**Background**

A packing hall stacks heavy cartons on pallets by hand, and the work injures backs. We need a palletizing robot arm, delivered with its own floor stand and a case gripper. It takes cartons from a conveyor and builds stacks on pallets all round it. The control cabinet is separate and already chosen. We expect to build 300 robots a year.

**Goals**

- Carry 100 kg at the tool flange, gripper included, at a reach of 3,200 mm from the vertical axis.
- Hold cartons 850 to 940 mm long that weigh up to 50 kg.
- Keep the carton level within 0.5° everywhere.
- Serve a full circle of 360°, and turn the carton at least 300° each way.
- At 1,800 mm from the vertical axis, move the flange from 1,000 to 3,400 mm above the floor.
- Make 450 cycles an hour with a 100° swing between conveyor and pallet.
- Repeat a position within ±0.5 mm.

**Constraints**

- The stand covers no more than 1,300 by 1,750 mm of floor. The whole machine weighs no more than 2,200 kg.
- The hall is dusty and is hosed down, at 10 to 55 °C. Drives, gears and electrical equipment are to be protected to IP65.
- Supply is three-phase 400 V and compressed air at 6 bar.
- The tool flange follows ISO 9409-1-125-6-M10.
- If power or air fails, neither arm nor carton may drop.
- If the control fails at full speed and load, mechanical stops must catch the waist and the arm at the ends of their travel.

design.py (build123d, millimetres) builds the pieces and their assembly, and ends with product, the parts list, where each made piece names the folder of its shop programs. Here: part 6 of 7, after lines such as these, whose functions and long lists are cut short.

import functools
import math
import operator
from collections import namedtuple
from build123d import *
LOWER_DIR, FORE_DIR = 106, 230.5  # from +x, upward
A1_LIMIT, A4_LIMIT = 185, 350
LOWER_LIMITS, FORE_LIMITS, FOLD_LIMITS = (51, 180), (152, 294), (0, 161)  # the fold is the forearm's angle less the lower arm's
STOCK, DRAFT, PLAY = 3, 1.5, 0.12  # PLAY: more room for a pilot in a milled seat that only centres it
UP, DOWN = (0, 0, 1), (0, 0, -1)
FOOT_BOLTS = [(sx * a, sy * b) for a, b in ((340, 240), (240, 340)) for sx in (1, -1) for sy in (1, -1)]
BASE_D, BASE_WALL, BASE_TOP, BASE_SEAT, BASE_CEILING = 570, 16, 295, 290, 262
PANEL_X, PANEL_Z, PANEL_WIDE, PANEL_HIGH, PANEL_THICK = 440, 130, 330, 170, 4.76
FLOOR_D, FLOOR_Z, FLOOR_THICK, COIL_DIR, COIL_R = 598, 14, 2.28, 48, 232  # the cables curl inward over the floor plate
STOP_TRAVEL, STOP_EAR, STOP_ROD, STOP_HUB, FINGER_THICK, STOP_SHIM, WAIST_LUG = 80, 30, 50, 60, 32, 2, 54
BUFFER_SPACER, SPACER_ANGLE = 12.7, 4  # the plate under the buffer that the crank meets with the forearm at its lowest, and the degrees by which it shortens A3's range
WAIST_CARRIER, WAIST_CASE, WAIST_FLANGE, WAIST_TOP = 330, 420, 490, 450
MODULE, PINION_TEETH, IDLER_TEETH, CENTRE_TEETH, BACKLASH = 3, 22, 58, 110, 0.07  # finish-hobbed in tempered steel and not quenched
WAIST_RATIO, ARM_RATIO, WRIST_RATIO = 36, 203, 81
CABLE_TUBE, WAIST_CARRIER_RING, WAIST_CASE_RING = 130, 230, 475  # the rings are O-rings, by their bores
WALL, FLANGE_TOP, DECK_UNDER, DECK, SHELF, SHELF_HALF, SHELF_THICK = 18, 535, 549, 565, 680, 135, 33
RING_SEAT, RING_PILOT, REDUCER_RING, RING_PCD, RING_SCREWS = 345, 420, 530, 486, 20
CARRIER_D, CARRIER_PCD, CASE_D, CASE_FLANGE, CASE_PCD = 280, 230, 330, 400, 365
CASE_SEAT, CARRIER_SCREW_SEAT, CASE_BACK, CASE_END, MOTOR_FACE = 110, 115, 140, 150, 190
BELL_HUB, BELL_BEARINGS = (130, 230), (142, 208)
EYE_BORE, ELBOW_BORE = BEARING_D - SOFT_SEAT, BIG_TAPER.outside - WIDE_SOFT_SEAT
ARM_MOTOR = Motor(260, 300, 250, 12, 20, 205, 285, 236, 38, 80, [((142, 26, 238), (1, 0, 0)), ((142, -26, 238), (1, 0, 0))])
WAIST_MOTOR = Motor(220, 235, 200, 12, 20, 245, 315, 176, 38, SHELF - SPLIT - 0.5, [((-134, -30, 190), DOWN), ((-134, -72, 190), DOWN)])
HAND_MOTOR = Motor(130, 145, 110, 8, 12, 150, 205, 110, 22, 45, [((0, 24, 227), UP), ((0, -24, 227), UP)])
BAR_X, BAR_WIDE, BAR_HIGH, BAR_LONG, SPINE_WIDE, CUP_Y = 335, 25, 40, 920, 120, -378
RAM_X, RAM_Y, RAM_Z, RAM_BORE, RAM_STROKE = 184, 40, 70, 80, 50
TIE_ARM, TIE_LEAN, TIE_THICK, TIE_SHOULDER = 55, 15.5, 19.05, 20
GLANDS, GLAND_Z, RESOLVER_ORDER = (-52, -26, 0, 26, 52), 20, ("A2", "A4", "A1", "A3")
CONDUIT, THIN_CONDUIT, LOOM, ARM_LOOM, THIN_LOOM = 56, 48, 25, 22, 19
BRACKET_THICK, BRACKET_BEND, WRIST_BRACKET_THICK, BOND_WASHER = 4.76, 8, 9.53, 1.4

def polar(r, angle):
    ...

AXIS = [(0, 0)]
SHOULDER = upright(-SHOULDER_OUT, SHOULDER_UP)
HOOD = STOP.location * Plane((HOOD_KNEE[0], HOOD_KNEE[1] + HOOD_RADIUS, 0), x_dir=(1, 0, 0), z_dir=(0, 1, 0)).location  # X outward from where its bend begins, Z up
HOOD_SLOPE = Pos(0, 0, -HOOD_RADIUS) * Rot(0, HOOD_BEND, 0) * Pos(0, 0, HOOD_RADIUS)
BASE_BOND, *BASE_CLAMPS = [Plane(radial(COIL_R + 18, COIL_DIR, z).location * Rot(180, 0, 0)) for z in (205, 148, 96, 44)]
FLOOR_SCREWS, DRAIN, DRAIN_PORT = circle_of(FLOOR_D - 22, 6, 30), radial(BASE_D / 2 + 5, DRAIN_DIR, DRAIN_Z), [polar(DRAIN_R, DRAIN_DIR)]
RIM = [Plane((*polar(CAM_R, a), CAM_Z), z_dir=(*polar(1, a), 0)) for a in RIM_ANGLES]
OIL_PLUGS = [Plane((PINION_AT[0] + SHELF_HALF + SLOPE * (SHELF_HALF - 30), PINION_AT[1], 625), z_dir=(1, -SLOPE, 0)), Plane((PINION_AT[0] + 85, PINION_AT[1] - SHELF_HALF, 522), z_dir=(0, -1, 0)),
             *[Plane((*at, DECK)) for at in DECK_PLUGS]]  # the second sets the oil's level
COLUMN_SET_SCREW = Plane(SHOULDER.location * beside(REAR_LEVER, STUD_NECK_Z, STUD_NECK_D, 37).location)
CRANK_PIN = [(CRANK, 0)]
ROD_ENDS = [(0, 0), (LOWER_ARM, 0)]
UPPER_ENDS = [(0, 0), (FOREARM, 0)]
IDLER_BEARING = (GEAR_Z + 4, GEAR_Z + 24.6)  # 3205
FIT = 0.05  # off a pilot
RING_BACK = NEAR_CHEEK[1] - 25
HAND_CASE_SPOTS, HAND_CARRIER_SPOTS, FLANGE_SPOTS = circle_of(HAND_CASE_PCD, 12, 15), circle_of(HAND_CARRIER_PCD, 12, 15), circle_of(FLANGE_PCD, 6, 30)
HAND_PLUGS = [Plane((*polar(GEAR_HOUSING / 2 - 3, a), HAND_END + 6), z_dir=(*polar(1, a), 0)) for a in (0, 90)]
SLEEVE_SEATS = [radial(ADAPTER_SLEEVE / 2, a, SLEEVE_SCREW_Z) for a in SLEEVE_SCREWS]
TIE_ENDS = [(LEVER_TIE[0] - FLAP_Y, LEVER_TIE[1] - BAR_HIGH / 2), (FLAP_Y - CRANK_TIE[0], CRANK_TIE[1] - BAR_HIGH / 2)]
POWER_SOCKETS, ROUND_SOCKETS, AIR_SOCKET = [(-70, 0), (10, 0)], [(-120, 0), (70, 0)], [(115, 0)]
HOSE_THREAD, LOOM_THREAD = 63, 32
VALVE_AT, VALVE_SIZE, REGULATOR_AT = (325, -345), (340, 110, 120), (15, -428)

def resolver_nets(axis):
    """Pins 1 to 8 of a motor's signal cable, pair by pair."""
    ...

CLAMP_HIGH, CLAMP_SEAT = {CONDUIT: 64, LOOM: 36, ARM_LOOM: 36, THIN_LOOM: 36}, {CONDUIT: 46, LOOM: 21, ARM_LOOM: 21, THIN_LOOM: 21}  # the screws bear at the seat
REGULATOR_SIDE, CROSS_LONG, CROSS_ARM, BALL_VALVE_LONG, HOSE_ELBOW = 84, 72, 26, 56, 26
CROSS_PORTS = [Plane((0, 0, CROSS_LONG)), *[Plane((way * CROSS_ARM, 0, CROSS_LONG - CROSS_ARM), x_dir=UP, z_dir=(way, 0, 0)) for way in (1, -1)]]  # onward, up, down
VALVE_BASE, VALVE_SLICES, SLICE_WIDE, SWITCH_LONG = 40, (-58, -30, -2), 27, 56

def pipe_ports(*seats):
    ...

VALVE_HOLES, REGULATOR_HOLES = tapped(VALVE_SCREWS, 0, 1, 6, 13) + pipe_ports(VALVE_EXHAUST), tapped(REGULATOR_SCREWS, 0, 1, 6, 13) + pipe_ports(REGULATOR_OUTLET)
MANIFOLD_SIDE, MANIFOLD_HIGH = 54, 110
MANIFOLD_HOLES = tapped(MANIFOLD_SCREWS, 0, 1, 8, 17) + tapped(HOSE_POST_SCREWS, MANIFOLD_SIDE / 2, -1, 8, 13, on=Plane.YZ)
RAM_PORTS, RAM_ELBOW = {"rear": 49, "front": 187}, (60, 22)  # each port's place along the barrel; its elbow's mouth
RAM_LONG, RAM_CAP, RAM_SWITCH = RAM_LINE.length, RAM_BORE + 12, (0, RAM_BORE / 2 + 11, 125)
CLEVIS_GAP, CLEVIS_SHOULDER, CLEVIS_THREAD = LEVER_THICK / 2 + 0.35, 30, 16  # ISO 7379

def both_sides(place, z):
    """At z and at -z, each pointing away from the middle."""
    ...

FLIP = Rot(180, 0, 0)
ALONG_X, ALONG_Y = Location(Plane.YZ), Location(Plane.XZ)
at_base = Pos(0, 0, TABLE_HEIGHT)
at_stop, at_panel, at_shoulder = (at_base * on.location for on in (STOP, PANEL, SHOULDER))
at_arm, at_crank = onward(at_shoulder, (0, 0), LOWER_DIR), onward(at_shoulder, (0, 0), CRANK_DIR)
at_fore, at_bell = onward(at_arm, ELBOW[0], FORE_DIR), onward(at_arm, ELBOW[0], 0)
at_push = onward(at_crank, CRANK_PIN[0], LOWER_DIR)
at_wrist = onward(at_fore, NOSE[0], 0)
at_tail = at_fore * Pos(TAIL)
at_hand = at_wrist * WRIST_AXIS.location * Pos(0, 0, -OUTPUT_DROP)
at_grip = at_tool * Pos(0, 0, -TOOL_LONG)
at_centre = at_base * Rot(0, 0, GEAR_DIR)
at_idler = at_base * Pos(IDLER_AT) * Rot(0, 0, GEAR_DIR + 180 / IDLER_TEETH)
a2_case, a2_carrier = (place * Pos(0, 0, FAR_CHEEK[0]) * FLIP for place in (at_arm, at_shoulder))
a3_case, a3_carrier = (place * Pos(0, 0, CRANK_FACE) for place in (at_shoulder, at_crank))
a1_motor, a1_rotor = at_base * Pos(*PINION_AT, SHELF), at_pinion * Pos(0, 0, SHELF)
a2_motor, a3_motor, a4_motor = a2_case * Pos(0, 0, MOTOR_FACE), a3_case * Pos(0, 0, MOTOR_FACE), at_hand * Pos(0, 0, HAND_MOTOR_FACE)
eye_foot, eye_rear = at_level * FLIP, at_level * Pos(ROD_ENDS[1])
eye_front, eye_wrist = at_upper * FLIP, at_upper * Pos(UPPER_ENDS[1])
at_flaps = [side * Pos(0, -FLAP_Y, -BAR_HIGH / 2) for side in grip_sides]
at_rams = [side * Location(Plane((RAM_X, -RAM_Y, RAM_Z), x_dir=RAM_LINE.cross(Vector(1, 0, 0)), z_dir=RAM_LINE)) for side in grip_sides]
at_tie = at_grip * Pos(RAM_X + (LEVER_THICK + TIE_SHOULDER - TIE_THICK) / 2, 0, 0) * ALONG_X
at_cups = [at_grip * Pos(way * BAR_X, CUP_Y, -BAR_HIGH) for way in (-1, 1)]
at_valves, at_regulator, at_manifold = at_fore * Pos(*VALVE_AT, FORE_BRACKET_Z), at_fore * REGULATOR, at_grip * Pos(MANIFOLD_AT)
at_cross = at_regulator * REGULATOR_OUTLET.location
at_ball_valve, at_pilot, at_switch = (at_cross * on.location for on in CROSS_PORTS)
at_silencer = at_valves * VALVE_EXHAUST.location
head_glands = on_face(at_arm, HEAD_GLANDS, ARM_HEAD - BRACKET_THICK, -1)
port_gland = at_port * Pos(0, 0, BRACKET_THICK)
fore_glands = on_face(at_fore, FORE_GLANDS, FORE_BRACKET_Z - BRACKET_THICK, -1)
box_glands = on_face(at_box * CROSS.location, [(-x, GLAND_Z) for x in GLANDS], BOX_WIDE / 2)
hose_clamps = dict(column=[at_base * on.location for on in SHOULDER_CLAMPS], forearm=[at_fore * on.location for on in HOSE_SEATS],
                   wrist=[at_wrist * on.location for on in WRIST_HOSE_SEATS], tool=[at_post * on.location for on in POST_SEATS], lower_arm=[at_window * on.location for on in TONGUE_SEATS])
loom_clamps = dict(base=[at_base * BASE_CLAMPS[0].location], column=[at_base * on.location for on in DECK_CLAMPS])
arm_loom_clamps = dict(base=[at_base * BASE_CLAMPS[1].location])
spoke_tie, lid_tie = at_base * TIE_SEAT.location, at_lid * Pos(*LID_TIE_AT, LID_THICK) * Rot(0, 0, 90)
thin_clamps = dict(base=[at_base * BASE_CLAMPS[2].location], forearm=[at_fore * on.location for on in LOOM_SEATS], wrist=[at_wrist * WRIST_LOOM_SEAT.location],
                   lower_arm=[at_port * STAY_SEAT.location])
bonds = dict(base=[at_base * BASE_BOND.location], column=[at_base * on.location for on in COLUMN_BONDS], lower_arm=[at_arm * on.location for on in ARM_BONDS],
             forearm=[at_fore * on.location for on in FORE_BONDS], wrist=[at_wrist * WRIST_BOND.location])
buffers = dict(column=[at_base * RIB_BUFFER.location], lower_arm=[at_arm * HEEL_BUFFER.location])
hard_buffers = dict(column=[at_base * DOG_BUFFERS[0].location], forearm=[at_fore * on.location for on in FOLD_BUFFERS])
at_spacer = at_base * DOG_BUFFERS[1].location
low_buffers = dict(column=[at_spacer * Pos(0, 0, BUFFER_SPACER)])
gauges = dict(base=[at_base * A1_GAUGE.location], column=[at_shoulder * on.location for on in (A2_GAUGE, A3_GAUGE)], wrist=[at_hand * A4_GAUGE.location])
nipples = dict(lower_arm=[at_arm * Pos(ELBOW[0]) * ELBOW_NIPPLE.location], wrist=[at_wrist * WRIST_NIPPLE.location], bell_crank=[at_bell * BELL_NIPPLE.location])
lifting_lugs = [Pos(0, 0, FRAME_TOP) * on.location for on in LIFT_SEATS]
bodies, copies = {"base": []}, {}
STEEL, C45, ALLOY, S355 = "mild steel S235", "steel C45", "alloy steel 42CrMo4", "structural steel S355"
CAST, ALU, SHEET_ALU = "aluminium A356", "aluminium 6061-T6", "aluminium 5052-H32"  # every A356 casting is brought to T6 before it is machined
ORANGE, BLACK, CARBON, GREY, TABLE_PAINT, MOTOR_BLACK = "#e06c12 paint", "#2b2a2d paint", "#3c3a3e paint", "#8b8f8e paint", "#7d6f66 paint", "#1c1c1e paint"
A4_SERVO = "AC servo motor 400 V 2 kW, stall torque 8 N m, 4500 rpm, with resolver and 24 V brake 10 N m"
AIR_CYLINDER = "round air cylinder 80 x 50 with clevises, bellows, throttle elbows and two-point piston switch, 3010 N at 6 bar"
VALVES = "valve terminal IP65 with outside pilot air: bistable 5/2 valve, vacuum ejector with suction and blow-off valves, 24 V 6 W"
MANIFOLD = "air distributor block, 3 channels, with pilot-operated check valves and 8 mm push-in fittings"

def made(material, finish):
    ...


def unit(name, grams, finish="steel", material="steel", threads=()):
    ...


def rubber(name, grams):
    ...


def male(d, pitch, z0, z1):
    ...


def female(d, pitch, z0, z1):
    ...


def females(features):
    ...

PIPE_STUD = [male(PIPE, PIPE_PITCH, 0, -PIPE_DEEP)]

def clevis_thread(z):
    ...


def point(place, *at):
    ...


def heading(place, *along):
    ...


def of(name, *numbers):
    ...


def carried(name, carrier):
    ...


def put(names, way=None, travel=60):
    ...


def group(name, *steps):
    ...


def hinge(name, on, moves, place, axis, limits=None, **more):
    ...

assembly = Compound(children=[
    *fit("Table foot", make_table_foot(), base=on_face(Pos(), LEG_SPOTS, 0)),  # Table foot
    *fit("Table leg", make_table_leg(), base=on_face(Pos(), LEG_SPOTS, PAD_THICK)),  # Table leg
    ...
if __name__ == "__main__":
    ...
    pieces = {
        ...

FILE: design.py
        "A4 seal": rubber("rotary shaft seal 35 x 52 x 7 FKM", 18),
        "A4 reducer screw": {"bought": "ISO4762 M8x30"},
        "A4 motor housing": unit(A4_SERVO, 2500, MOTOR_BLACK, "aluminium"),
        "A4 motor stator": unit(A4_SERVO, 3600, "copper"),
        "A4 motor brake": unit(A4_SERVO, 900),
        "A4 motor resolver": unit(A4_SERVO, 150),
        "A4 motor rotor": unit(A4_SERVO, 2200),
        "A4 key": unit("parallel key DIN 6885 A 6 x 6 x 28", 8),
        "A4 motor screw": {"bought": "ISO4762 M8x25"},
        "Tool flange": made(C45, "zinc steel"),
        "Flange dowel": {"bought": "ISO2338 10x20"},
        "Tool adapter": made(ALU, "aluminium"),
        "Adapter screw": {"bought": "ISO4762 M10x35"},
        "Tool tube": made(ALU, "aluminium"),
        "Tube screw, thread lock": {"bought": "ISO4762 M8x45"},
        "Tube dowel": unit("hardened dowel pin ISO 8734 8 x 20", 8),
        "Sleeve screw, thread lock": {"bought": "ISO10642 M12x25"},
        "Gripper spine": made(ALU, "aluminium"),
        "Cylinder lug": made(ALU, "aluminium"),
        "Lug screw": {"bought": "ISO4762 M8x45"},
        "Gripper bar": made(ALU, "aluminium"),
        "Bar screw": {"bought": "ISO4762 M10x50"},
        "Frame rail": made(ALU, "aluminium"),
        "Rail screw": {"bought": "ISO4762 M8x40"},
        "Flap bush": unit("flanged self-lubricating bronze bush 20 x 23 x 21.5", 21, "bronze", "bronze"),
        "Flap shaft": made(ALU, "aluminium"),
        "Flap journal": made(ALLOY, "blackened steel"),
        "Journal washer": unit("heavy washer 10.5 x 40 x 5", 46, "blackened steel"),
        "Journal screw, thread lock": {"bought": "ISO4762 M10x20"},
        "Jaw hanger": made(ALU, "aluminium"),
        "Hanger screw": {"bought": "ISO4762 M8x50"},
        "Flap jaw": made(SHEET_ALU, "aluminium"),
        "Jaw screw": {"bought": "ISO4762 M8x25"},
        "Flap pad": made("rubber NBR", "#a8a494 plastic"),
        "Flap lever": made(S355, "#a3b4c4 paint"),
        "Tie crank": made(S355, "zinc steel"),
        "Lever screw": {"bought": "ISO4762 M8x50"},
        "Tie bar": made(ALU, "aluminium"),
        "Tie screw": unit("shoulder screw ISO 7379 12 x 20, M10, with thread lock", 43, "blackened steel", threads=[male(10, 1.5, 0, -CLEVIS_THREAD)]),
        "Pin bush": unit("self-lubricating bronze bush 12 x 14 x 15", 5, "bronze", "bronze"),
        "Cylinder barrel": unit(AIR_CYLINDER, 1800, "aluminium", "aluminium", [clevis_thread(0)]),
        "Cylinder rod": unit(AIR_CYLINDER, 1400, "chrome", threads=[clevis_thread(RAM_LONG)]),
        "Clevis screw": unit("shoulder screw ISO 7379 12 x 30, M10, with thread lock", 52, "blackened steel", threads=[male(10, 1.5, 0, -CLEVIS_THREAD)]),
        "Cup holder": unit("suction cup holder M16, M12 port", 230, "aluminium", "aluminium", [male(16, 2, 0, BAR_HIGH), female(12, 1.75, -48, -34)]),
        "Suction cup": unit("bellows suction cup 90 mm, M12 stud", 90, "#b8202c plastic", "silicone", [male(12, 1.75, 0, 12)]),
        "Air manifold": unit(MANIFOLD, 1100, "aluminium", "aluminium", females(MANIFOLD_HOLES)),
        "Manifold screw": {"bought": "ISO4762 M8x40"},
        "Hose post": made(SHEET_ALU, "aluminium"),
        "Board box": made(ALU, "black anodised aluminium"),
        "Sealing washer": unit("steel washer with bonded NBR lip, 6.7 x 11 x 1", 0.5, "zinc steel"),
        "Box screw": {"bought": "ISO4762 M6x16"},
        "Standoff": unit("hexagon standoff M3 x 10, male and female, with thread sealant", 2, "brass", "brass", [male(3, 0.5, 0, -5), female(3, 0.5, 10, 3)]),
        "Resolver board": made("FR4", "green"),
        "Board screw": {"bought": "ISO4762 M3x6"},
        "Box gland": unit("EMC cable gland M12 x 1.5", 14, "nickel", "brass", [male(12, 1.5, 0, -8)]),
        "Box gasket": made("rubber NBR", "black rubber"),
        "Box lid": made(SHEET_ALU, "black anodised aluminium"),
        "Lid screw": {"bought": "ISO4762 M4x12"},
        "Window insert": made(STEEL, BLACK),
        "Insert washer": {"bought": "ISO7089 M6"},
        "Insert screw": {"bought": "ISO4762 M6x20"},
        "Head cover": made(SHEET_ALU, ORANGE),
        "Head cover screw": {"bought": "ISO4762 M6x16"},
        "Port cover": made(STEEL, ORANGE),
        "Port cover screw": {"bought": "ISO4762 M6x16"},
        "Port gland": unit("split cable gland M32 x 1.5, insert for 13, 7 and 4 mm", 28, "black plastic", "PA6", [male(LOOM_THREAD, 1.5, 0, -14)]),
        "Port gland nut": unit("lock nut M32 x 1.5", 5, "black plastic", "PA6", [female(LOOM_THREAD, 1.5, 0, -6)]),
        "Valve bracket": made(SHEET_ALU, "aluminium"),
        "Wrist bracket": made(SHEET_ALU, GREY),
        "Bracket screw": {"bought": "ISO4762 M8x20"},
        "Valve box": unit(VALVES, 3100, "#dcdcd0 plastic", "aluminium", females(VALVE_HOLES)),
        "Valve slice": unit(VALVES, 240, "#4a4852 plastic", "aluminium"),
        "Silencer": unit("sintered bronze silencer G3/8", 45, "brass", "bronze", PIPE_STUD),
        "Filter regulator": unit("filter regulator G3/8 with gauge, 10 bar", 1100, "#a3b4c4 plastic", "aluminium", females(REGULATOR_HOLES)),
        "Air cross": unit("cross fitting G3/8, one long male and three female ends", 210, "nickel", "brass", PIPE_STUD + females(pipe_ports(*CROSS_PORTS))),
        "Ball valve": unit("venting ball valve G3/8 with lever and 12 mm push-in elbow", 260, "nickel", "brass", PIPE_STUD),
        "Pilot fitting": unit("push-in fitting G3/8 for 8 mm hose", 30, "nickel", "brass", PIPE_STUD),
        "Pressure switch": unit("pressure switch G3/8, 1 to 10 bar, 24 V, with M8 socket", 120, "#3a3438 plastic", "brass", PIPE_STUD),
        "Valve screw": {"bought": "ISO4762 M6x16"},
        "Hose gland": unit("conduit gland M63 x 1.5", 70, "grey plastic", "PA6", [male(HOSE_THREAD, 1.5, 0, -14)]),
        "Hose gland nut": unit("lock nut M63 x 1.5", 16, "grey plastic", "PA6", [female(HOSE_THREAD, 1.5, 0, -6)]),
        "Loom gland": unit("split cable gland M32 x 1.5", 28, "black plastic", "PA6", [male(LOOM_THREAD, 1.5, 0, -14)]),
        "Loom gland nut": unit("lock nut M32 x 1.5", 5, "black plastic", "PA6", [female(LOOM_THREAD, 1.5, 0, -6)]),
        "Conduit clamp": unit("two-part holder for corrugated conduit, 56 mm", 100, "black plastic", "PA6"),
        "Conduit clamp screw": {"bought": "ISO4762 M6x55"},
        "Loom clamp": unit("two-part cable clamp DIN 3015, 25 mm", 30, "black plastic", "PP"),
        "Loom clamp screw": {"bought": "ISO4762 M6x30"},
        "Arm loom clamp": unit("two-part cable clamp DIN 3015, 22 mm", 31, "black plastic", "PP"),
        "Arm loom clamp screw": {"bought": "ISO4762 M6x30"},
        "Cable clamp": unit("two-part cable clamp DIN 3015, 19 mm", 32, "black plastic", "PP"),
        "Cable clamp screw": {"bought": "ISO4762 M6x30"},
        "Bonding washer": unit("toothed contact washer M6", 1.3, "zinc steel"),
        "Bonding screw": {"bought": "ISO4762 M6x12", "finish": "zinc steel"},
        "Tie mount": unit("screw-on cable tie mount, for ties of 4.8 mm", 1, "black plastic", "PA6"),
        "Tie mount screw": {"bought": "ISO4762 M4x12"},
        "Tie pad": unit("self-adhesive cable tie mount 28 x 28, for ties of 4.8 mm", 2, "black plastic", "PA6"),
    }
    for name, entry in pieces.items():
        if "bought" not in entry:
            entry["folder"] = name.lower().replace(" ", "_")

    def joined(how, firsts, seconds):
        return [[a, b, how] for a, b in zip(firsts, seconds if len(seconds) > 1 else seconds * len(firsts))]

    def twice(names):
        return [name for name in names for _ in range(2)]

    sleeves, beddings = ([copy for pivot in ("Elbow", "Wrist", "Tail") for copy in of(f"{pivot} {part}")] for part in ("sleeve", "bedding"))
    dams = of("Elbow dam") + of("Sleeve dam")
    eye_hosts = twice(["Levelling rod-1", "Upper rod-1"]) + ["Crank-1", "Tail sleeve-1"]
    joins = [
        # MAG fillet welds on the table and the pocket; the plate is stitched on, so that its milled seats stay flat
        *joined("weld", of("Table leg"), of("Table foot")),
        *joined("weld", of("Table leg"), ["Long beam-1", "Cross beam-1", "Long beam-2", "Long beam-1", "Cross beam-2", "Long beam-2"]),
        *joined("weld", twice(of("Cross beam")), of("Long beam") * 2), *joined("weld", of("Gusset"), of("Long beam") * 2),
        *joined("weld", of("Gusset"), of("Table leg", 1, 3, 4, 6)), *joined("weld", twice(of("Apron")), of("Long beam") * 2),
        *joined("weld", of("Long beam"), of("Table plate")), *joined("weld", of("Pocket strap"), of("Fork pocket")),
        # A jig holds the three finished sleeves by their bores, parallel and at their centres; the epoxy is injected with each side up in turn, and sets
        *joined("glue", beddings, of("Forearm")), *joined("glue", beddings, twice(sleeves)), *joined("glue", dams, beddings),
        *joined("glue", of("Flap pad"), of("Flap jaw")), ["Rating plate-1", "Wrist housing-1", "glue"], ["Tie pad-1", "Box lid-1", "glue"],  # contact adhesive
        *joined("clamp", of("Flap lever") + of("Tie crank"), of("Flap shaft", 1, 2, 2)), *joined("clamp", of("Jaw hanger"), twice(twice(of("Flap shaft")))),
        # Lip seals, keys and the flange dowel are sold tight, and are drawn at their fitted size
        *joined("press", of("Locating pin") + of("Sword pin"), of("Table plate")), *joined("press", of("Column dowel", 1, 2) + of("Idler shaft"), of("Turntable")),
        ["Cable tube-1", "Base-1", "press"], *joined("snap", of("Tube mouth"), of("Cable tube")), *joined("press", of("Waist buffer"), of("Stop rod")),
        ["Flange dowel-1", "Tool flange-1", "press"], *joined("press", of("Tube dowel"), of("Tool tube")), *joined("press", of("Flap journal"), twice(of("Flap shaft"))),
        *joined("press", of("Pin bush"), of("Cylinder lug") + of("Flap lever") + twice(of("Tie bar"))),
        ["Idler bearing outer-1", "Idler gear-1", "press"], ["Idler circlip-1", "Idler gear-1", "snap"],
        *joined("press", ["Tube seal-1", *of("Column dowel", 3, 4)], of("Column")), *joined("press", of("Input seal"), of("Motor flange")), ["A4 seal-1", "Wrist gear housing-1", "press"],
        *joined("press", of("A1 key") + of("Arm key") + of("A4 key"), of("A1 motor rotor") + of("Arm motor rotor") + of("A4 motor rotor")),
        # Each reducer's input gear comes loose with it: it is pressed on the motor's keyed k6 shaft, and goes in with the motor
        *joined("press", of("Arm reducer input") + of("A4 reducer input"), of("Arm motor rotor") + of("A4 motor rotor")),
        *joined("press", of("Elbow bearing cup") + of("Elbow seal"), of("Elbow sleeve")), *joined("press", of("Pivot bearing cup"), twice(["Wrist sleeve-1", "Bell crank-1"])),
        *joined("press", of("Pivot seal"), twice(["Wrist sleeve-1"]) + ["Bell crank-1"]), *joined("press", of("Eye ring") + of("Thrust ring"), eye_hosts[:4] * 2),
        *joined("press", of("Rod bearing outer"), eye_hosts), *joined("snap", of("Rod circlip"), twice(eye_hosts)), *joined("press", of("Dust ring"), twice(eye_hosts[4:])),
        ["Wrist stud-1", "Wrist housing-1", "press"], *joined("press", of("Carrier dowel"), twice(["Column-1", "Crank-1"])),
        *joined("press", ["Rod stud-1", "Rod stud-2", "Bell crank cap-1"], of("Bell crank")), *joined("press", of("Flap bush"), twice(of("Gripper bar"))),
    ]

    NEAR, FAR, REAR, FRONT = (0, -1, 0), (0, 1, 0), (1, 0, 0), (-1, 0, 0)

    def outward(place):
        return heading(place, 0, 0, 1)

    def servo(name, n=1):
        return [f"{name} motor {part}-{n}" for part in ("housing", "stator", "brake", "resolver", "rotor")]

    def reducer(name, n, way, *carrier_rings):
        return group(f"{name} reducer {n}", put([f"{name} reducer {part}-{n}" for part in ("carrier", "case", "input")[:3 if name == "A1" else 2]]), put(f"{name} O-ring-{n}", way, 90),
                     *[put(f"{ring_name}-{n}", -Vector(way), 20) for ring_name in carrier_rings])

    def rod_bearing(n, place):
        """Circlip, bearing and circlip into eye n, then its acetal rings."""
        out, back = outward(place), outward(place * FLIP)
        seals = of("Eye ring", n) + of("Thrust ring", n) if n < 5 else of("Dust ring", 2 * n - 9, 2 * n - 8)
        return [put(f"Rod circlip-{2 * n}", back), put([f"Rod bearing outer-{n}", f"Rod bearing inner-{n}"], out, 80), put(f"Rod circlip-{2 * n - 1}", out),
                put(seals[0], out), put(seals[1], back)]

    def taper_pair(name, n, between):
        far, near = ([f"{name} bearing cup-{k}", f"{name} bearing cone-{k}"] for k in (n, n + 1))
        return [put(far, FAR, 70), put(of(between), NEAR, 200), put(near, NEAR, 70)]

    def carrier_pins(output, way):
        """Pressed home on the bench, their lands across the line between them; the carrier slides over them later."""
        return put(carried("Carrier dowel", output), way)

    def shoulder_drive(n, way, output, case, motor):
        return [reducer("Arm", n, way, "Inner carrier O-ring", "Outer carrier O-ring"), put(f"@Arm reducer {n}", way, 300),
                put(carried("Arm carrier screw", output), way, 200),
                group(f"motor flange {n}", put(f"Motor flange-{n}"), put(f"Input seal-{n}", way), put(carried("Oil plug", case)[-2:], way)),
                put(f"@motor flange {n}", way, 200), put(carried("Case washer", case)[-16:], way), put(carried("Arm case screw", case), way, 180),
                group(f"arm motor {n}", put(servo("Arm", n)), put(f"Arm key-{n}", heading(motor, 1, 0, 0), 20), put(f"Arm reducer input-{n}", -Vector(way), 100)),
                put(f"@arm motor {n}", way, 200), put(carried("Motor screw", case)[-4:], way, 300)]

    def clamps(name, seats, *carriers, lift=30):
        steps = []
        for carrier in carriers or seats:
            for copy, place in zip(carried(name, carrier.replace("_", " ")), seats[carrier]):
                n = int(copy.rpartition("-")[2])
                steps += [put(copy, outward(place), lift), put(of(f"{name} screw", 2 * n - 1, 2 * n), outward(place), lift + 40)]
        return steps

    def then(steps, *onward):
        return [{"put": step["put"], "path": [[step["travel"] * k for k in step["from"]], list(onward)]} for step in steps]

    def glands(n):
        return [put([f"Hose gland-{n}", f"Loom gland-{n}"], FAR), put([f"Hose gland nut-{n}", f"Loom gland nut-{n}"], NEAR)]

    def from_both_sides(name, spots, lift, reach):
        return [{"put": [copy for copy, (_, y) in zip(of(name), spots) if y * way > 0], "path": [[0, 0, lift], [0, way * reach, 0]]} for way in (1, -1)]

    def screwed_in(name, seats, carrier, travel=60):
        return [put(copy, outward(place), travel) for copy, place in zip(carried(name, carrier.replace("_", " ")), seats[carrier])]

    def stud(n, way, back):
        return [put(f"Rod stud-{n}", way), put(f"Stud screw, thread lock-{n}", back, 40)]

    def flap(n, way, front_hanger, *crank):
        inner = (4 * n - 2, 4 * n - 1)
        return group(f"flap {n}", put(f"Flap shaft-{n}"), put(f"Flap journal-{2 * n - 1}", way), put(f"Flap journal-{2 * n}", -Vector(way)), put(of("Jaw hanger", *inner), FRONT, 450),
                     group(f"lever {n}", put(f"Flap lever-{n}"), put(f"Pin bush-{n + 2}", way)), put(f"@lever {n}", way, 200), put(f"Lever screw-{n}", DOWN), *crank,
                     put(f"Jaw hanger-{front_hanger}", FRONT, 100), put(of("Hanger screw", *inner, front_hanger), UP))

    def jaw(n, outside, inside):
        return [group(f"jaw {n}", put(f"Flap jaw-{n}"), put(f"Flap pad-{n}", inside)), put(f"@jaw {n}", outside), put(of("Jaw screw")[8 * n - 8:8 * n], outside)]

    def stud_cap(n, way):
        return [put(f"Locking washer-{n}", way, 30), put(f"Washer screw, thread lock-{n}", way, 40)]

    dog_buffers = clamps("Hard buffer", hard_buffers, "column", lift=80)
    low_buffer = [put("Buffer spacer-1", outward(at_spacer), 150), *clamps("Low buffer", low_buffers, lift=90)]
    cable_clamps = {"Conduit clamp": (hose_clamps, CONDUIT), "Loom clamp": (loom_clamps, LOOM), "Arm loom clamp": (arm_loom_clamps, ARM_LOOM), "Cable clamp": (thin_clamps, THIN_LOOM)}
    # The harnesses are laid on the mounted robot, the waist's from below through the table; then earth screws, clamps and covers are closed.
    # Screws on the moving links get thread lock, the faces between turntable and column get flange sealant, and oil and grease are filled last
    order = [
        put("Long beam-1"), put(of("Cross beam"), REAR), put("Long beam-2", REAR), put(of("Table leg"), DOWN), put(of("Table foot"), DOWN), put(of("Gusset"), DOWN),
        put("Apron-1", NEAR), put("Apron-2", FAR), put("Table plate-1", UP), put(of("Locating pin") + of("Sword pin"), UP), *clamps("Lifting lug", dict(base=lifting_lugs)),
        group("waist",
              put("Turntable-1"), put(of("Column dowel", 1, 2) + of("Idler shaft"), UP), put("Zone cam-1", FRONT),
              *[put(copy, on.z_dir, 20) for copy, on in zip(of("Rim screw"), RIM)],
              reducer("A1", 1, UP, "A1 carrier O-ring"), put("@A1 reducer 1", DOWN, 250), put(of("Case washer")[:16], UP), put(of("A1 case screw"), UP, 90), put("Centre gear-1", UP), put(of("Centre gear screw"), UP),
              group("idler", put("Idler gear-1"), put(["Idler bearing outer-1", "Idler bearing inner-1"], UP), put("Idler circlip-1", UP)),
              put("@idler", UP), put("End washer-1", UP), put("End screw, thread lock-1", UP),
              group("column", put("Column-1"), carrier_pins("column", FAR)), put("@column", UP, 100), put(of("Column washer"), DOWN, 220), put(of("Column screw"), DOWN, 220),
              group("base", put("Base-1"), put("Cable tube-1", UP), put(of("Stop dog") + of("Waist buffer"), UP, 150), put("Stop rod-1", outward(at_stop), 600),
                    *[put(f"{name}-{n}", outward(end)) for name in ("Stop shim", "Stop cap", "Stop cap screw") for n, end in enumerate(both_sides(at_stop, 0), 1)],
                    put("Stop hood-1", UP), put(of("Hood screw"), outward(HOOD * HOOD_SLOPE), 20), put("Drain plug-1", DRAIN.z_dir, 20), *screwed_in("Gauge cartridge", gauges, "base")),
              put("@base", DOWN, 320), put(of("A1 carrier screw"), DOWN, 330), put("Tube seal-1", UP), put("Tube mouth-1", DOWN, 300), put("Tube mouth-2", UP)),
        put("@waist", UP), *from_both_sides("Foot bolt", FOOT_BOLTS, 100, 700),
        group("pocket", put("Fork pocket-1"), put(of("Pocket strap"), DOWN)), put("@pocket", NEAR, 300),
        put(of("Strap screw"), UP, 55), put("Earth washer-1", UP, 20), put("Earth screw-1", UP, 20),
        group("panel", put("Connector panel-1"), put(of("Motor socket") + of("Signal socket") + of("Air inlet"), REAR), put(of("Socket screw"), REAR)),
        *[put(copy, on.z_dir) for copy, on in zip(of("Oil plug"), OIL_PLUGS)], *screwed_in("Gauge cartridge", gauges, "column"),
        *then(dog_buffers, 400, 0, 400), *then(low_buffer, 0, 0, 500), *clamps("Buffer", buffers, "column", lift=80),
        put("Tie mount-1", NEAR, 20), put("Tie mount screw-1", NEAR, 20),
        put("Board box-1", UP), put(of("Sealing washer"), UP), put(of("Box screw") + of("Standoff"), UP), put(of("Box gland"), FAR, 20), put("Resolver board-1", UP), put(of("Board screw"), UP),
        group("waist motor", put(servo("A1")), put("A1 key-1", heading(a1_rotor, 1, 0, 0), 20), put("Pinion-1", DOWN),
              put(["Pinion bearing outer-1", "Pinion bearing inner-1"], DOWN), put("End washer-2", DOWN), put("End screw, thread lock-2", DOWN)),
        put("@waist motor", UP, 220), put(of("Motor screw", 1, 2, 3, 4), UP, 300),
        group("crank", put("Crank-1"), carrier_pins("crank", NEAR), *rod_bearing(5, at_push)), put("@crank", heading(at_crank, 1, 0, 0), 650),
        put(of("Column dowel", 3, 4), NEAR), put("Reducer ring-1", NEAR), put(of("Ring washer"), NEAR), put(of("Ring screw"), NEAR),
        *shoulder_drive(2, NEAR, "crank", "column", a3_motor),
        group("lower arm", put("Lower arm-1"), put("Elbow shaft-1", NEAR), put(of("Elbow screw"), NEAR), *screwed_in("Grease nipple", nipples, "lower_arm", 15),
              put("Window insert-1", heading(at_arm, -1, 0, 2), 80), put(of("Insert washer"), NEAR), put(of("Insert screw"), NEAR), *clamps("Buffer", buffers, "lower_arm", lift=80)),
        put("@lower arm", FAR, 100), *shoulder_drive(1, FAR, "column", "lower arm", a2_motor),
        group("forearm",
              put("Forearm-1"), *[step for k, sleeve in enumerate(sleeves) for step in (group(sleeve[:-2], put(sleeve), put(dams[2 * k:2 * k + 2], FAR, 250)), put(f"@{sleeve[:-2]}", NEAR, 250))],
              {**put(beddings), "in_place": "poured"}, *rod_bearing(6, at_tail),
              *taper_pair("Elbow", 1, "Elbow spacer"), put("Elbow seal-2", FAR), *taper_pair("Pivot", 1, "Wrist spacer"), put("Pivot seal-1", NEAR), put("Pivot seal-2", FAR),
              *clamps("Hard buffer", hard_buffers, "forearm", lift=80),
              group("valves", put("Valve bracket-1"), put(of("Valve box") + of("Valve slice"), NEAR), put("Silencer-1", outward(at_silencer), 20),
                    group("air set", put("Filter regulator-1"), *[put(f"{name}-1", outward(place), 20) for name, place in (
                        ("Air cross", at_cross), ("Ball valve", at_ball_valve), ("Pilot fitting", at_pilot), ("Pressure switch", at_switch))]),
                    put("@air set", NEAR), put(of("Valve screw"), FAR), *glands(2)),
              put("@valves", FAR, 200), put(carried("Bracket screw", "forearm"), FAR)),
        put("@forearm", NEAR, 400), put("Elbow nut-1", NEAR, 130), put("Elbow seal-1", NEAR, 130),
        put("Push rod-1", heading(at_crank, 2, -1, 0), 300), put(of("Link pin"), NEAR, 220), put(carried("Pin screw, thread lock", "push rod"), NEAR, 25),
        put(of("Link bush"), FAR, 100), put(of("Lock nut", 1, 2), FAR, 20),
        group("wrist",
              put("Wrist housing-1"), put("Rating plate-1", FRONT, 20), put("Cheek screw-1", NEAR, 20), put("Wrist stud-1", NEAR), put("Stud screw, thread lock-3", FAR, 40),
              group("wrist drive", put("Wrist gear housing-1"), put("A4 seal-1", UP), *[put(copy, on.z_dir, 20) for copy, on in zip(carried("Oil plug", "wrist"), HAND_PLUGS)],
                    reducer("A4", 1, UP), put("@A4 reducer 1", DOWN, 100), put(carried("A4 reducer screw", "wrist"), DOWN),
                    put("Tool flange-1", DOWN), put(carried("A4 reducer screw", "tool") + of("Flange dowel"), DOWN)),
              put("@wrist drive", DOWN), put(of("Gear housing screw"), DOWN, 100),
              put("Gauge holder-1", DOWN), put(of("Holder screw"), DOWN, 90), *screwed_in("Gauge cartridge", gauges, "wrist"),
              group("wrist motor", put(servo("A4")), put("A4 key-1", REAR, 20), put("A4 reducer input-1", DOWN)), put("@wrist motor", UP, 420), put(of("A4 motor screw"), UP, 400)),
        put("@wrist", FRONT, 250), put("Wrist pin-1", NEAR, 270), put(carried("Pin screw, thread lock", "wrist"), NEAR, 25),
        put("Wrist bush-1", FAR, 80), put("Lock nut-3", FAR), *screwed_in("Grease nipple", nipples, "wrist", 15),
        put("Wrist bracket-1", FAR), put(carried("Bracket screw", "wrist"), FAR),
        group("bell crank", put("Bell crank-1"), *stud(1, NEAR, FAR), *stud(2, FAR, NEAR), *screwed_in("Grease nipple", nipples, "bell_crank", 15),
              *taper_pair("Pivot", 3, "Bell crank spacer"), put("Pivot seal-3", FAR),
              group("upper rod", put("Upper rod-1"), *rod_bearing(3, eye_front), *rod_bearing(4, eye_wrist)), put("@upper rod", FAR), *stud_cap(3, FAR)),
        put("@bell crank", NEAR, 120), put("Lock nut-4", NEAR), put("Bell crank cap-1", NEAR), *stud_cap(4, NEAR),
        group("levelling rod", put("Levelling rod-1"), *rod_bearing(1, eye_foot), *rod_bearing(2, eye_rear)),
        {**put("@levelling rod", NEAR), "turn": {"at": point(eye_rear), "axis": list(NEAR), "angle": 12}},
        put("Column stud-1", NEAR, 100), put("Stud set screw-1", COLUMN_SET_SCREW.z_dir, 90), *stud_cap(1, FAR), *stud_cap(2, NEAR),

        group("gripper",
              put("Tool tube-1"), put(of("Tube dowel", 1, 2), DOWN), put(of("Tube dowel", 3, 4), UP), put("Gripper spine-1", DOWN), put(of("Tube screw, thread lock")[:8], DOWN),
              put("Tool adapter-1", UP, 90), put(of("Tube screw, thread lock")[8:], UP, 90), *[put(copy, on.z_dir, 30) for copy, on in zip(of("Sleeve screw, thread lock"), SLEEVE_SEATS)],
              group("manifold", put("Air manifold-1"), put("Hose post-1", REAR), put(carried("Bracket screw", "tool"), REAR), *clamps("Conduit clamp", hose_clamps, "tool")[:2]),
              put("@manifold", REAR), put(of("Manifold screw"), DOWN),
              *[group(f"lug {n}", put(f"Cylinder lug-{n}"), put(f"Pin bush-{n}", REAR)) for n in (1, 2)], put("@lug 1", UP), put("@lug 2", UP), put(of("Lug screw"), DOWN),
              *[group(f"bar {n}", put(f"Gripper bar-{n}"), put(of("Flap bush", 2 * n - 1, 2 * n), way), put(f"Cup holder-{n}", DOWN), put(f"Suction cup-{n}", DOWN))
                for n, way in ((1, REAR), (2, FRONT))],
              flap(1, REAR, 1), flap(2, FRONT, 8, put("Tie crank-1", REAR, 200), put("Lever screw-3", UP)),
              put("@bar 1", FRONT), put(of("Bar screw", 1, 2), FRONT, 70), put("@flap 1", REAR), put("@flap 2", REAR),
              group("tie bar", put("Tie bar-1"), put(of("Pin bush", 5, 6), REAR)), put("@tie bar", REAR, 200), put(of("Tie screw"), REAR, 200),
              put(of("Jaw hanger", 4, 5), REAR, 100), put(of("Hanger screw", 4, 5), UP), *jaw(1, NEAR, FAR), *jaw(2, FAR, NEAR),
              put("@bar 2", REAR), put(of("Bar screw", 3, 4), REAR, 70),
              put("Frame rail-1", DOWN), put(of("Rail screw")[:4], DOWN), put("Frame rail-2", UP), put(of("Rail screw")[4:], UP),
              *[put(of(name, *ends), way) for name in ("Journal washer", "Journal screw, thread lock") for ends, way in (((1, 4), REAR), ((2, 3), FRONT))],
              *[step for n, place in enumerate(at_rams, 1) for step in (
                  put([f"Cylinder barrel-{n}", f"Cylinder rod-{n}"], UP), put(of("Clevis screw", n, n + 2), outward(place * ALONG_Y), 40))]),
        put("@gripper", DOWN, 30), *from_both_sides("Adapter screw", FLANGE_SPOTS, -60, 900),
        *[step for name in ("Bonding washer", "Bonding screw") for carrier in bonds for step in screwed_in(name, bonds, carrier, 20)],
        group("head cover", put("Head cover-1"), *glands(1)), put("@head cover", FAR), put(of("Head cover screw"), FAR),
        group("port cover", put("Port cover-1"), put("Port gland-1", FAR), put("Port gland nut-1", NEAR)), put("@port cover", FAR), put(of("Port cover screw"), FAR),
        *[step for n, aside in ((1, 70), (2, 10)) for step in (  # with its screws in it, past the crank's dog
            group(f"shoulder clamp {n}", put(f"Conduit clamp-{n}"), put(of("Conduit clamp screw", 2 * n - 1, 2 * n), NEAR, 80)),
            {"put": [f"@shoulder clamp {n}"], "path": [[0, -40, 0], [aside, 0, 0], [0, -50, 0], [900, 0, 0]]})],
        *then(clamps("Conduit clamp", hose_clamps, "tool", lift=40)[2:], 0, 900, 0), *clamps("Conduit clamp", hose_clamps, "forearm", "wrist", "lower_arm"),
        *[step for name, (seats, bore) in cable_clamps.items() if bore != CONDUIT for step in clamps(name, seats)],
        put("Floor plate-1", DOWN, 200), put(of("Floor screw"), DOWN, 200),
        put("@panel", REAR), put(of("Panel screw"), REAR), put("Box gasket-1", UP, 20), put("Box lid-1", UP, 20), put(of("Lid screw"), UP, 20), put("Tie pad-1", UP, 20),
    ]

    # The forearm's two buffers end the fold, so each axis reaches its own buffers only after the other has moved. These ranges end just short of the buffers. The controller keeps the tool clear of table and floor, and lets the lower arm lean back only 20 degrees and the forearm rise only 15
    A2_RANGE, A3_RANGE = [a - LOWER_DIR for a in LOWER_LIMITS], [FORE_LIMITS[0] - FORE_DIR, FORE_LIMITS[1] - SPACER_ANGLE - FORE_DIR]
    joints = [
        hinge("A1", "base", "column", at_base * Pos(0, 0, 370), UP, (-A1_LIMIT, A1_LIMIT)),
        hinge("A2", "column", "lower arm", a2_case * Pos(0, 0, 75), NEAR, A2_RANGE, after={"A3": LOWER_LIMITS[0] + FOLD_LIMITS[1] - FORE_DIR}),
        hinge("A3", "column", "crank", a3_case * Pos(0, 0, 75), NEAR, A3_RANGE, after={"A2": FORE_LIMITS[1] - FOLD_LIMITS[1] - LOWER_DIR}),
        hinge("elbow", "lower arm", "forearm", at_fore, NEAR),
        hinge("wrist pitch", "forearm", "wrist", at_wrist, NEAR),
        hinge("A4", "wrist", "tool", at_hand * Pos(0, 0, 36), UP, (-A4_LIMIT, A4_LIMIT)),
        hinge("crank pin", "crank", "push rod", at_push, NEAR),
        hinge("rod foot", "column", "levelling rod", eye_foot, NEAR),
        hinge("bell crank", "lower arm", "bell crank", at_bell * Pos(0, 0, sum(BELL_BEARINGS) / 2), NEAR),
        hinge("rod head", "bell crank", "upper rod", eye_front, NEAR),
        hinge("centre gear", "column", "centre gear", at_centre * Pos(0, 0, 415), UP),
        hinge("idler", "column", "idler", at_idler * Pos(0, 0, sum(IDLER_BEARING) / 2), UP),
        hinge("A1 rotor", "column", "A1 rotor", a1_motor, UP), hinge("A2 rotor", "lower arm", "A2 rotor", a2_motor, NEAR),
        hinge("A3 rotor", "column", "A3 rotor", a3_motor, NEAR), hinge("A4 rotor", "wrist", "A4 rotor", a4_motor, UP),
        hinge("waist stop", "base", "waist stop", at_stop, outward(at_stop), (-STOP_TRAVEL, STOP_TRAVEL), type="slide"),
    ]
    loops = [{"between": pair, "at": point(place), "axis": list(NEAR)}
             for pair, place in ((["push rod", "forearm"], at_tail), (["levelling rod", "bell crank"], eye_rear), (["upper rod", "wrist"], eye_wrist))]
    for side, pivot, ram in zip(("near", "far"), at_flaps, at_rams):
        joints += [hinge(f"{side} flap", "tool", f"{side} flap", pivot, REAR), hinge(f"{side} barrel", "tool", f"{side} barrel", ram, REAR),
                   hinge(f"{side} grip", f"{side} barrel", f"{side} piston", ram * Pos(0, 0, 190), heading(ram, 0, 0, -1), (0, RAM_STROKE), type="slide")]
        loops.append({"between": [f"{side} piston", f"{side} flap"], "at": point(ram, 0, 0, RAM_LONG), "axis": list(REAR)})
    joints.append(hinge("tie bar", "near flap", "tie bar", at_tie * Pos(*TIE_ENDS[0], TIE_THICK / 2), REAR))
    loops.append({"between": ["tie bar", "far flap"], "at": point(at_tie, *TIE_ENDS[1], TIE_THICK / 2), "axis": list(REAR)})

    # Supply rails, all from the control cabinet, which is left out; its emergency stop cuts the amplifiers and lets the brakes fall in:
    #   3 x 400 V from one servo amplifier an axis: A1 13 A, A2 and A3 22 A (45 A peak), A4 6 A, by the motor sockets
    #   PE by the sockets' earth contacts to each motor, and from the earth screw beside them through the base, by a lead across each joint, to column, lower arm, forearm and wrist
    #   24 V, 1.5 A a brake, from the amplifiers' brake outputs, on two cores of each motor cable
    #   24 V, 0.4 A for the resolver board, with its RS-422 link, by the data socket; J2 to J5 excite each motor's resolver with 7 V rms, and read it and the thermistor
    #   24 V, 0.5 A for the gripper, by the user socket: a pulse on GRIP or RELEASE throws the bistable valve, which stays put without power; SUCK works the ejector;
    #   OPEN and HELD come back from the two piston switches, PRESSURE from the pressure switch. Air at 6 bar by the inlet; check valves in the manifold keep the grip if a hose fails
    def plug(copy, by, place, at=(0, 0, 0), out=UP, **more):
        return {"on": copy, "by": by, "at": point(place, *at), "out": heading(place, *out), **more}

    def grip(copy, place, at=(0, 0, 0), along=UP):
        return {"by": copy, "at": point(place, *at), "along": heading(place, *along)}

    def clamped(name, n):
        seats, bore = cable_clamps[name]
        return grip(f"{name}-{n}", sum(seats.values(), [])[n - 1], (0, 0, CLAMP_HIGH[bore] / 2), REAR)

    def tied(copy, place, high, **more):
        return {"tie": copy, "at": point(place, 0, 0, high), "along": heading(place, *REAR), **more}

    def earth(n, place, out):
        """The ring terminal under bonding screw n; its lead leaves that way in the link's frame."""
        seat = sum(bonds.values(), [])[n - 1]
        return {"on": f"Bonding screw-{n}", "by": "ring M6", "at": point(seat, 0, 0, BOND_WASHER), "out": heading(place, *out), "row": outward(seat), "after": f"Bonding screw-{n}"}

    def earth_lead(start, end, section=4):
        return ["PE", f"{start}.1", f"{end}.1", f"{section} mm2 flex green-yellow"]

    def led(place, *spots):
        return [point(place, *at) for at in spots]

    def coiled(n, sweep, x, y):
        """From the base's clamp n in a loose curl inward, and up the tube, along which the waist twists it."""
        z = BASE_CLAMPS[n].origin.Z
        curl = [(*polar(r, COIL_DIR + share * sweep), high) for r, share, high in ((205, 0.35, z), (140, 0.75, z), (60, 1, (z + 240) / 2))]
        return led(at_base, *curl, (x, y, BASE_CEILING - 10), (x, y, DECK + 20))

    def covered(cover, *via):
        return {"via": list(via), "cover": cover}

    servos = {"A1": ("A1 motor housing-1", a1_motor, WAIST_MOTOR, 13), "A2": ("Arm motor housing-1", a2_motor, ARM_MOTOR, 22),
              "A3": ("Arm motor housing-2", a3_motor, ARM_MOTOR, 22), "A4": ("A4 motor housing-1", a4_motor, HAND_MOTOR, 6)}

    def board_plug(j):
        return {"board": "Resolver board-1", "ref": f"J{j}", "fitted_in_place": True, "keyed": "each cable comes through its own gland and reaches one socket only"}

    def motor_harness(name, n, axes, more_ends, leads, holds, runs, *more_cables):
        """From motor socket n and the resolver board to two motors. The power plugs are M23, 5 + PE, whose third place is the leading earth contact."""
        ends, cables = {"X30": plug(f"Motor socket-{n}", "mould", at_panel, (*POWER_SOCKETS[n - 1], -2), DOWN), **more_ends}, list(more_cables)
        for k, axis in enumerate(axes):
            copy, place, motor, amps = servos[axis]
            j = RESOLVER_ORDER.index(axis) + 2
            ends.update({f"{axis} power": plug(copy, "M23 6", place, *motor.sockets[0], fitted_in_place=axis == "A4"),
                         f"{axis} resolver": plug(copy, "M23 12", place, *motor.sockets[1], fitted_in_place=axis == "A4"), f"J{j}": board_plug(j)})
            holds[f"{axis} gland"] = grip(f"Box gland-{j}", box_glands[j - 1], (0, 0, 6))
            runs.append([f"J{j}", IN_BOX, f"{axis} gland"])
            power = (("U", 1, "black", amps), ("V", 2, "brown", amps), ("W", 6, "grey", amps), ("BRAKE+", 4, "red", 1.5), ("BRAKE-", 5, "blue", 1.5))
            cores = [[f"{axis}_{net}", str(6 * k + contact), str(pin), colour, load] for contact, (net, pin, colour, load) in enumerate(power, 1)]
            section, d = (4, 13) if amps > 16 else (2.5, 11.8) if amps > 8 else (1.5, 10)
            cables += [{"kind": f"6x{section} screened robot cable 600 V", "d": d, "from": "X30", "to": f"{axis} power", "cores": [*cores, ["PE", f"PE{k + 1}", "3", "green-yellow", 0]]},
                       signal_cable(f"J{j}", f"{axis} resolver", resolver_nets(axis))]
        return {"name": name, "ends": ends, "holds": holds, "runs": runs, "wires": leads, "cables": cables, "after": "Adapter screw-6"}

    def switch_cable(n, net):
        """M8 to IEC 61076-2-104: 1 supply, 3 return, 4 signal."""
        cores = [[name, pin, pin, colour, 0.05] for name, pin, colour in (("VALVES_24V", "1", "brown"), ("VALVES_0V", "3", "blue"), (net, "4", "black"))]
        return {"kind": "3x0.25 robot cable", "d": 4, "from": f"input {n}", "to": f"switch {n}", "cores": cores}

    def signal_cable(start, end, nets, amps=0.05):
        colours = ("white", "brown", "green", "yellow", "grey", "pink", "blue", "red")
        return {"kind": f"{len(nets)}x0.25 screened twisted-pair robot cable", "d": 6.8, "from": start, "to": end,
                "cores": [[net, str(pin), str(pin), colour, amps] for pin, (net, colour) in enumerate(zip(nets, colours), 1)]}

    def on_valve_box(by, x, z):
        return plug("Valve box-1", by, at_valves, (x, -VALVE_SIZE[1] / 2, z), NEAR)

    def hose(start, end, size="8x6", colour="blue"):
        return {"kind": f"{colour} PU hose {size}", "d": int(size.partition("x")[0]), "from": start, "to": end}

    GREY_CONDUIT, BLACK_CONDUIT, ELBOW_CONDUIT, LOOM_COVER = "grey conduit 42", "conduit 42", "grey conduit 36", "spiral"
    IN_BOX, OVER_SHOULDER = 59, 845  # free lengths
    TOOL_LINES = {"close": -18, "open": 0, "vacuum": 18}
    harnesses = [
        motor_harness("Column motors", 1, ("A1", "A3"), {
            "base earth": earth(1, at_base, (*polar(1, COIL_DIR - 90), 0)), "column earth": earth(2, at_base, FAR),
            "X31": plug("Signal socket-1", "mould", at_panel, (*ROUND_SOCKETS[0], PANEL_THICK - 12), DOWN), "J1": board_plug(1)},
            [earth_lead("base earth", "column earth", 6)], {"base": clamped("Loom clamp", 1), "deck": clamped("Loom clamp", 2),
            "lid": tied("Tie pad-1", lid_tie, 11.5, after="Tie pad-1"), "data gland": grip("Box gland-1", box_glands[0], (0, 0, 6))}, [
            ["X31", 435, "base"], ["deck", 405, *led(at_base, (60, -275, 730), (85, -235, 775), (115, -165, 715)), "lid", 330, *led(at_base, (143, 40, 660), (143, 90, 630)), "data gland", IN_BOX, "J1"],
            ["X30", 430, "base", 1200, *coiled(0, 100, 15, -28), "deck"], ["deck", 215, "A1 power"], ["deck", 600, *led(at_base, (0, -500, 800)), "A3 power"],
            ["base earth", 90, "base"], ["deck", 100, "column earth"],
            ["A1 gland", 510, *led(at_base, (150, 100, 660), (60, -60, 720)), "deck"], ["A3 gland", 550, *led(at_base, (170, 110, 670), (70, -60, 730)), "deck"],
            ["deck", 250, "A1 resolver"], ["deck", 570, *led(at_base, (-20, -500, 770)), "A3 resolver"]],
            signal_cable("X31", "J1", ("+24V", "GND", "TXP", "TXN", "RXP", "RXN"), 0.4)),
        motor_harness("Arm motors", 2, ("A2", "A4"), {
            "column earth": earth(3, at_base, NEAR), "arm earth": earth(4, at_arm, FRONT), "head earth": earth(5, at_arm, FRONT),
            "forearm earth": earth(6, at_fore, FRONT), "nose earth": earth(7, at_fore, REAR), "wrist earth": earth(8, at_wrist, FAR)},
            [earth_lead("column earth", "arm earth"), earth_lead("head earth", "forearm earth"), earth_lead("nose earth", "wrist earth")], {
            "base": clamped("Arm loom clamp", 1), "shoulder": clamped("Conduit clamp", 2), "window": clamped("Conduit clamp", 9),
            "spoke": tied("Tie mount-1", spoke_tie, 14.5), "port": grip("Port gland-1", port_gland, (0, 0, 6)), "stay": clamped("Cable clamp", 5),
            "head": grip("Loom gland-1", head_glands[1], (0, 0, 6)), "elbow": grip("Loom gland-2", fore_glands[1], (0, 0, 6)),
            "forearm": clamped("Cable clamp", 2), "nose": clamped("Cable clamp", 3), "wrist": clamped("Cable clamp", 4)}, [
            ["X30", 385, "base", 1380, *coiled(1, 110, 5, 32), "shoulder"],
            ["A2 gland", 350, *led(at_base, (100, 90, 660)), "spoke"], ["A4 gland", 385, *led(at_base, (110, 100, 670)), "spoke"], ["spoke", 155, "shoulder"],
            covered(BLACK_CONDUIT, "shoulder", OVER_SHOULDER, *led(at_arm, (330, -70, -70)), "window"),
            ["window", 315, "port", 380, "stay"], ["stay", 245, "A2 power"], ["stay", 245, "A2 resolver"],
            ["column earth", 250, "spoke"], ["port", 120, "arm earth"], ["head earth", 210, "head"], ["forearm", 140, "forearm earth"], ["nose earth", 145, "nose"], ["wrist", 315, "wrist earth"],
            covered(LOOM_COVER, "window", 775, *led(at_arm, (1050, -40, -270)), "head", 860, *led(at_fore, (10, -150, -520)), "elbow",
                    825, *led(at_fore, (-40, -330, -20), (150, -260, -70), (330, -190, -100)), "forearm", 345, "nose", 835, "wrist"),
            ["wrist", 235, "A4 power"], ["wrist", 265, "A4 resolver"]]),
        {"name": "Data and energy supply", "after": "Adapter screw-6",
         "ends": {"user": plug("Signal socket-2", "mould", at_panel, (*ROUND_SOCKETS[1], PANEL_THICK - 12), DOWN),
                  "air": plug("Air inlet-1", "fitting", at_panel, (*AIR_SOCKET[0], PANEL_THICK - 12), DOWN),
                  "valves": plug("Valve box-1", "M12 8", at_valves, (-VALVE_SIZE[0] / 2, 35, 95), FRONT),
                  "regulator": plug("Filter regulator-1", "fitting", at_regulator, (REGULATOR_SIDE / 2, 0, REGULATOR_SIDE / 2), REAR)},
         "holds": {"base": clamped("Cable clamp", 1), "shoulder": clamped("Conduit clamp", 1), "window": clamped("Conduit clamp", 8),
                   "head": grip("Hose gland-1", head_glands[0], (0, 0, 10)), "elbow": grip("Hose gland-2", fore_glands[0], (0, 0, 10))},
         "runs": [["user", 365, "base"], ["air", 355, "base", 1540, *coiled(2, 130, -35, -5), "shoulder"],
                  covered(GREY_CONDUIT, "shoulder", OVER_SHOULDER, *led(at_arm, (330, 70, -30)), "window"),
                  covered(ELBOW_CONDUIT, "window", 1000, "head", 880, *led(at_fore, (-85, -190, -560)), "elbow"),
                  ["elbow", 360, "valves"], ["elbow", 210, "regulator"]],
         "cables": [hose("air", "regulator", "12x9"),
                    signal_cable("user", "valves", ("VALVES_24V", "VALVES_0V", "GRIP", "RELEASE", "SUCK", "PRESSURE", "OPEN", "HELD"), 0.5)]},
        {"name": "Valve feed",
         "ends": {"ball valve": plug("Ball valve-1", "fitting", at_ball_valve, (-HOSE_ELBOW, 0, BALL_VALVE_LONG + 14), FRONT), "valves": on_valve_box("fitting", 105, 42)},
         "runs": [["ball valve", 350, "valves"]], "cables": [hose("ball valve", "valves", "12x9")]},
        {"name": "Pilot air", "ends": {"cross": plug("Pilot fitting-1", "fitting", at_pilot, (0, 0, 18)), "valves": on_valve_box("fitting", 150, 70)},
         "runs": [["cross", 665, *led(at_fore, (40, -625, -70), (170, -625, -55), (330, -540, -50)), "valves"]], "cables": [hose("cross", "valves", colour="red")]},
        {"name": "Pressure lead", "ends": {"switch 3": plug("Pressure switch-1", "M8 4", at_switch, (11, 0, SWITCH_LONG - 11), REAR), "input 3": on_valve_box("M8 4", 36, 80)},
         "runs": [["switch 3", 270, "input 3"]], "cables": [switch_cable(3, "PRESSURE")]},
        {"name": "Tool hoses", "after": "Adapter screw-6",
         "ends": {**{f"{line} valve": plug("Valve box-1", "fitting", at_valves, (VALVE_SIZE[0] / 2, y, 80), REAR) for line, y in TOOL_LINES.items()},
                  **{f"{line} port": plug("Air manifold-1", "fitting", at_manifold, (0, y, MANIFOLD_HIGH)) for line, y in TOOL_LINES.items()},
                  **{f"input {n}": plug("Valve box-1", "M8 4", at_valves, (VALVE_SIZE[0] / 2, y, 50), REAR, keyed="numbered marker sleeves") for n, y in ((1, -9), (2, 9))},
                  **{f"switch {n}": plug(f"Cylinder barrel-{n}", "lead", ram, RAM_SWITCH, DOWN) for n, ram in enumerate(at_rams, 1)}},
         "holds": {"forearm": clamped("Conduit clamp", 3), "cheek": clamped("Conduit clamp", 4), "wrist": clamped("Conduit clamp", 5), "cuff": clamped("Conduit clamp", 6),
                   "anchor": clamped("Conduit clamp", 7)},
         "runs": [*[[f"{line} valve", long, "forearm"] for line, long in zip(TOOL_LINES, (300, 285, 290))],
                  *[["cuff", long, f"{line} port"] for line, long in zip(TOOL_LINES, (101, 99, 101))],
                  ["input 1", 280, "forearm"], ["input 2", 265, "forearm"], ["cuff", 260, "switch 1"], ["cuff", 360, "switch 2"],
                  covered(GREY_CONDUIT, "forearm", 920, "cheek", 363, "wrist", 1570, *led(at_grip, (-130, 260, 690), (-40, 440, 490), (60, 460, 300)),
                          "anchor", 580, *led(at_grip, (160, -120, 235), (130, -130, 330), (100, -50, 360)), "cuff")],
         "cables": [*[hose(f"{line} valve", f"{line} port") for line in TOOL_LINES],
                    switch_cable(1, "OPEN"), switch_cable(2, "HELD")]},
    ]
    for n, (ram, cup, way, lengths) in enumerate(zip(at_rams, at_cups, (-1, 1), ((125, 265, 675), (305, 365, 505))), 1):
        feeds = [(f"Cylinder {n} {port}", z, plug(f"Cylinder barrel-{n}", "fitting", ram, (*RAM_ELBOW, at), FAR), (0, way, 0)) for (port, at), z in zip(RAM_PORTS.items(), (98, 78))]
        feeds.append((f"Cup {n}", 35 - 10 * way, plug(f"Cup holder-{n}", "fitting", cup, (0, 0, BAR_HIGH)), NEAR))
        for (name, z, end, out), long in zip(feeds, lengths):
            outlet = plug("Air manifold-1", "fitting", at_manifold, (0, out[1] * MANIFOLD_SIDE / 2, z), out)
            under_cylinder = led(at_grip, (170, -150, 20), (290, -290, 70)) if name == "Cup 2" else []
            harnesses.append({"name": name, "after": "Bar screw-4" if "Cup" in name else "Clevis screw-4", "ends": {"block": outlet, "end": end},
                              "runs": [["block", long, *under_cylinder, "end"]], "cables": [hose("block", "end", colour="red")]})

    def seat(at, d, size="H7"):
        return {"at": [round(v, 1) for v in at], "d": d, "size": size, "ra": 1.6}

    def register(at, d):
        """A milled seat that only centres its pilot, with PLAY."""
        return seat(at, d + PLAY, [-0.05, 0.05])

    def ring_seats(d, spots, *heights):
        return {"features": [seat((x, y, z), d, "JS6") for x, y in spots for z in heights]}

    tolerances = {
        "Base": {"features": [register((0, 0, BASE_SEAT + 2), WAIST_CARRIER), seat((0, 0, BASE_CEILING + 10), CABLE_TUBE)]},
        "Turntable": {"features": [register((0, 0, WAIST_TOP + 8), WAIST_CASE)]},
        "Column": {"features": [seat(SHOULDER.from_local_coords((0, 0, RING_BACK)), RING_PILOT)]},
        "Reducer ring": {"features": [seat((0, 0, RING_BACK + 10), RING_PILOT - FIT - 2 * PLAY, [-0.05, 0.05])]},
        "Motor flange": {"features": [seat((0, 0, CASE_BACK + 8), CASE_D), seat((0, 0, MOTOR_FACE - 3), ARM_MOTOR.pilot)]},
        "Elbow sleeve": ring_seats(ELBOW_BORE, AXIS, -80, 80), "Wrist sleeve": ring_seats(EYE_BORE, AXIS, -55, 55), "Tail sleeve": ring_seats(EYE_BORE, AXIS, 0),
        "Crank": ring_seats(EYE_BORE, CRANK_PIN, 0), "Bell crank": ring_seats(EYE_BORE, AXIS, BELL_BEARINGS[0] + 10, BELL_BEARINGS[1] - 10),
        "Levelling rod": ring_seats(EYE_BORE, ROD_ENDS, 0), "Upper rod": ring_seats(EYE_BORE, UPPER_ENDS, 0),
        # The dowel holes of turntable and column are reamed one after the other through the same jig plate
        "together": [["Turntable", "Column"], ["Reducer ring", "Column"], ["Tool adapter", "Tool tube"], ["Gripper spine", "Tool tube"]],
    }

    product = {
        "name": "Four-axis palletizing robot arm",
        "yearly": 300,
        "pieces": pieces,
        "bodies": bodies,
        "joins": joins,
        "joints": joints,
        "loops": loops,
        "couples": [
            {"follows": "centre gear", "drive": "A1", "ratio": WAIST_RATIO, "between": ["A1 reducer input-1", "A1 reducer carrier-1"], "unit": True},
            {"follows": "idler", "drive": "centre gear", "ratio": -CENTRE_TEETH / IDLER_TEETH, "between": ["Idler gear-1", "Centre gear-1"]},
            {"follows": "A1 rotor", "drive": "idler", "ratio": -IDLER_TEETH / PINION_TEETH, "between": ["Pinion-1", "Idler gear-1"]},
            {"follows": "A2 rotor", "drive": "A2", "ratio": -ARM_RATIO, "between": ["Arm reducer input-1", "Arm reducer carrier-1"], "unit": True},
            {"follows": "A3 rotor", "drive": "A3", "ratio": ARM_RATIO, "between": ["Arm reducer input-2", "Arm reducer carrier-2"], "unit": True},
            {"follows": "A4 rotor", "drive": "A4", "ratio": WRIST_RATIO, "between": ["A4 reducer input-1", "A4 reducer carrier-1"], "unit": True}],
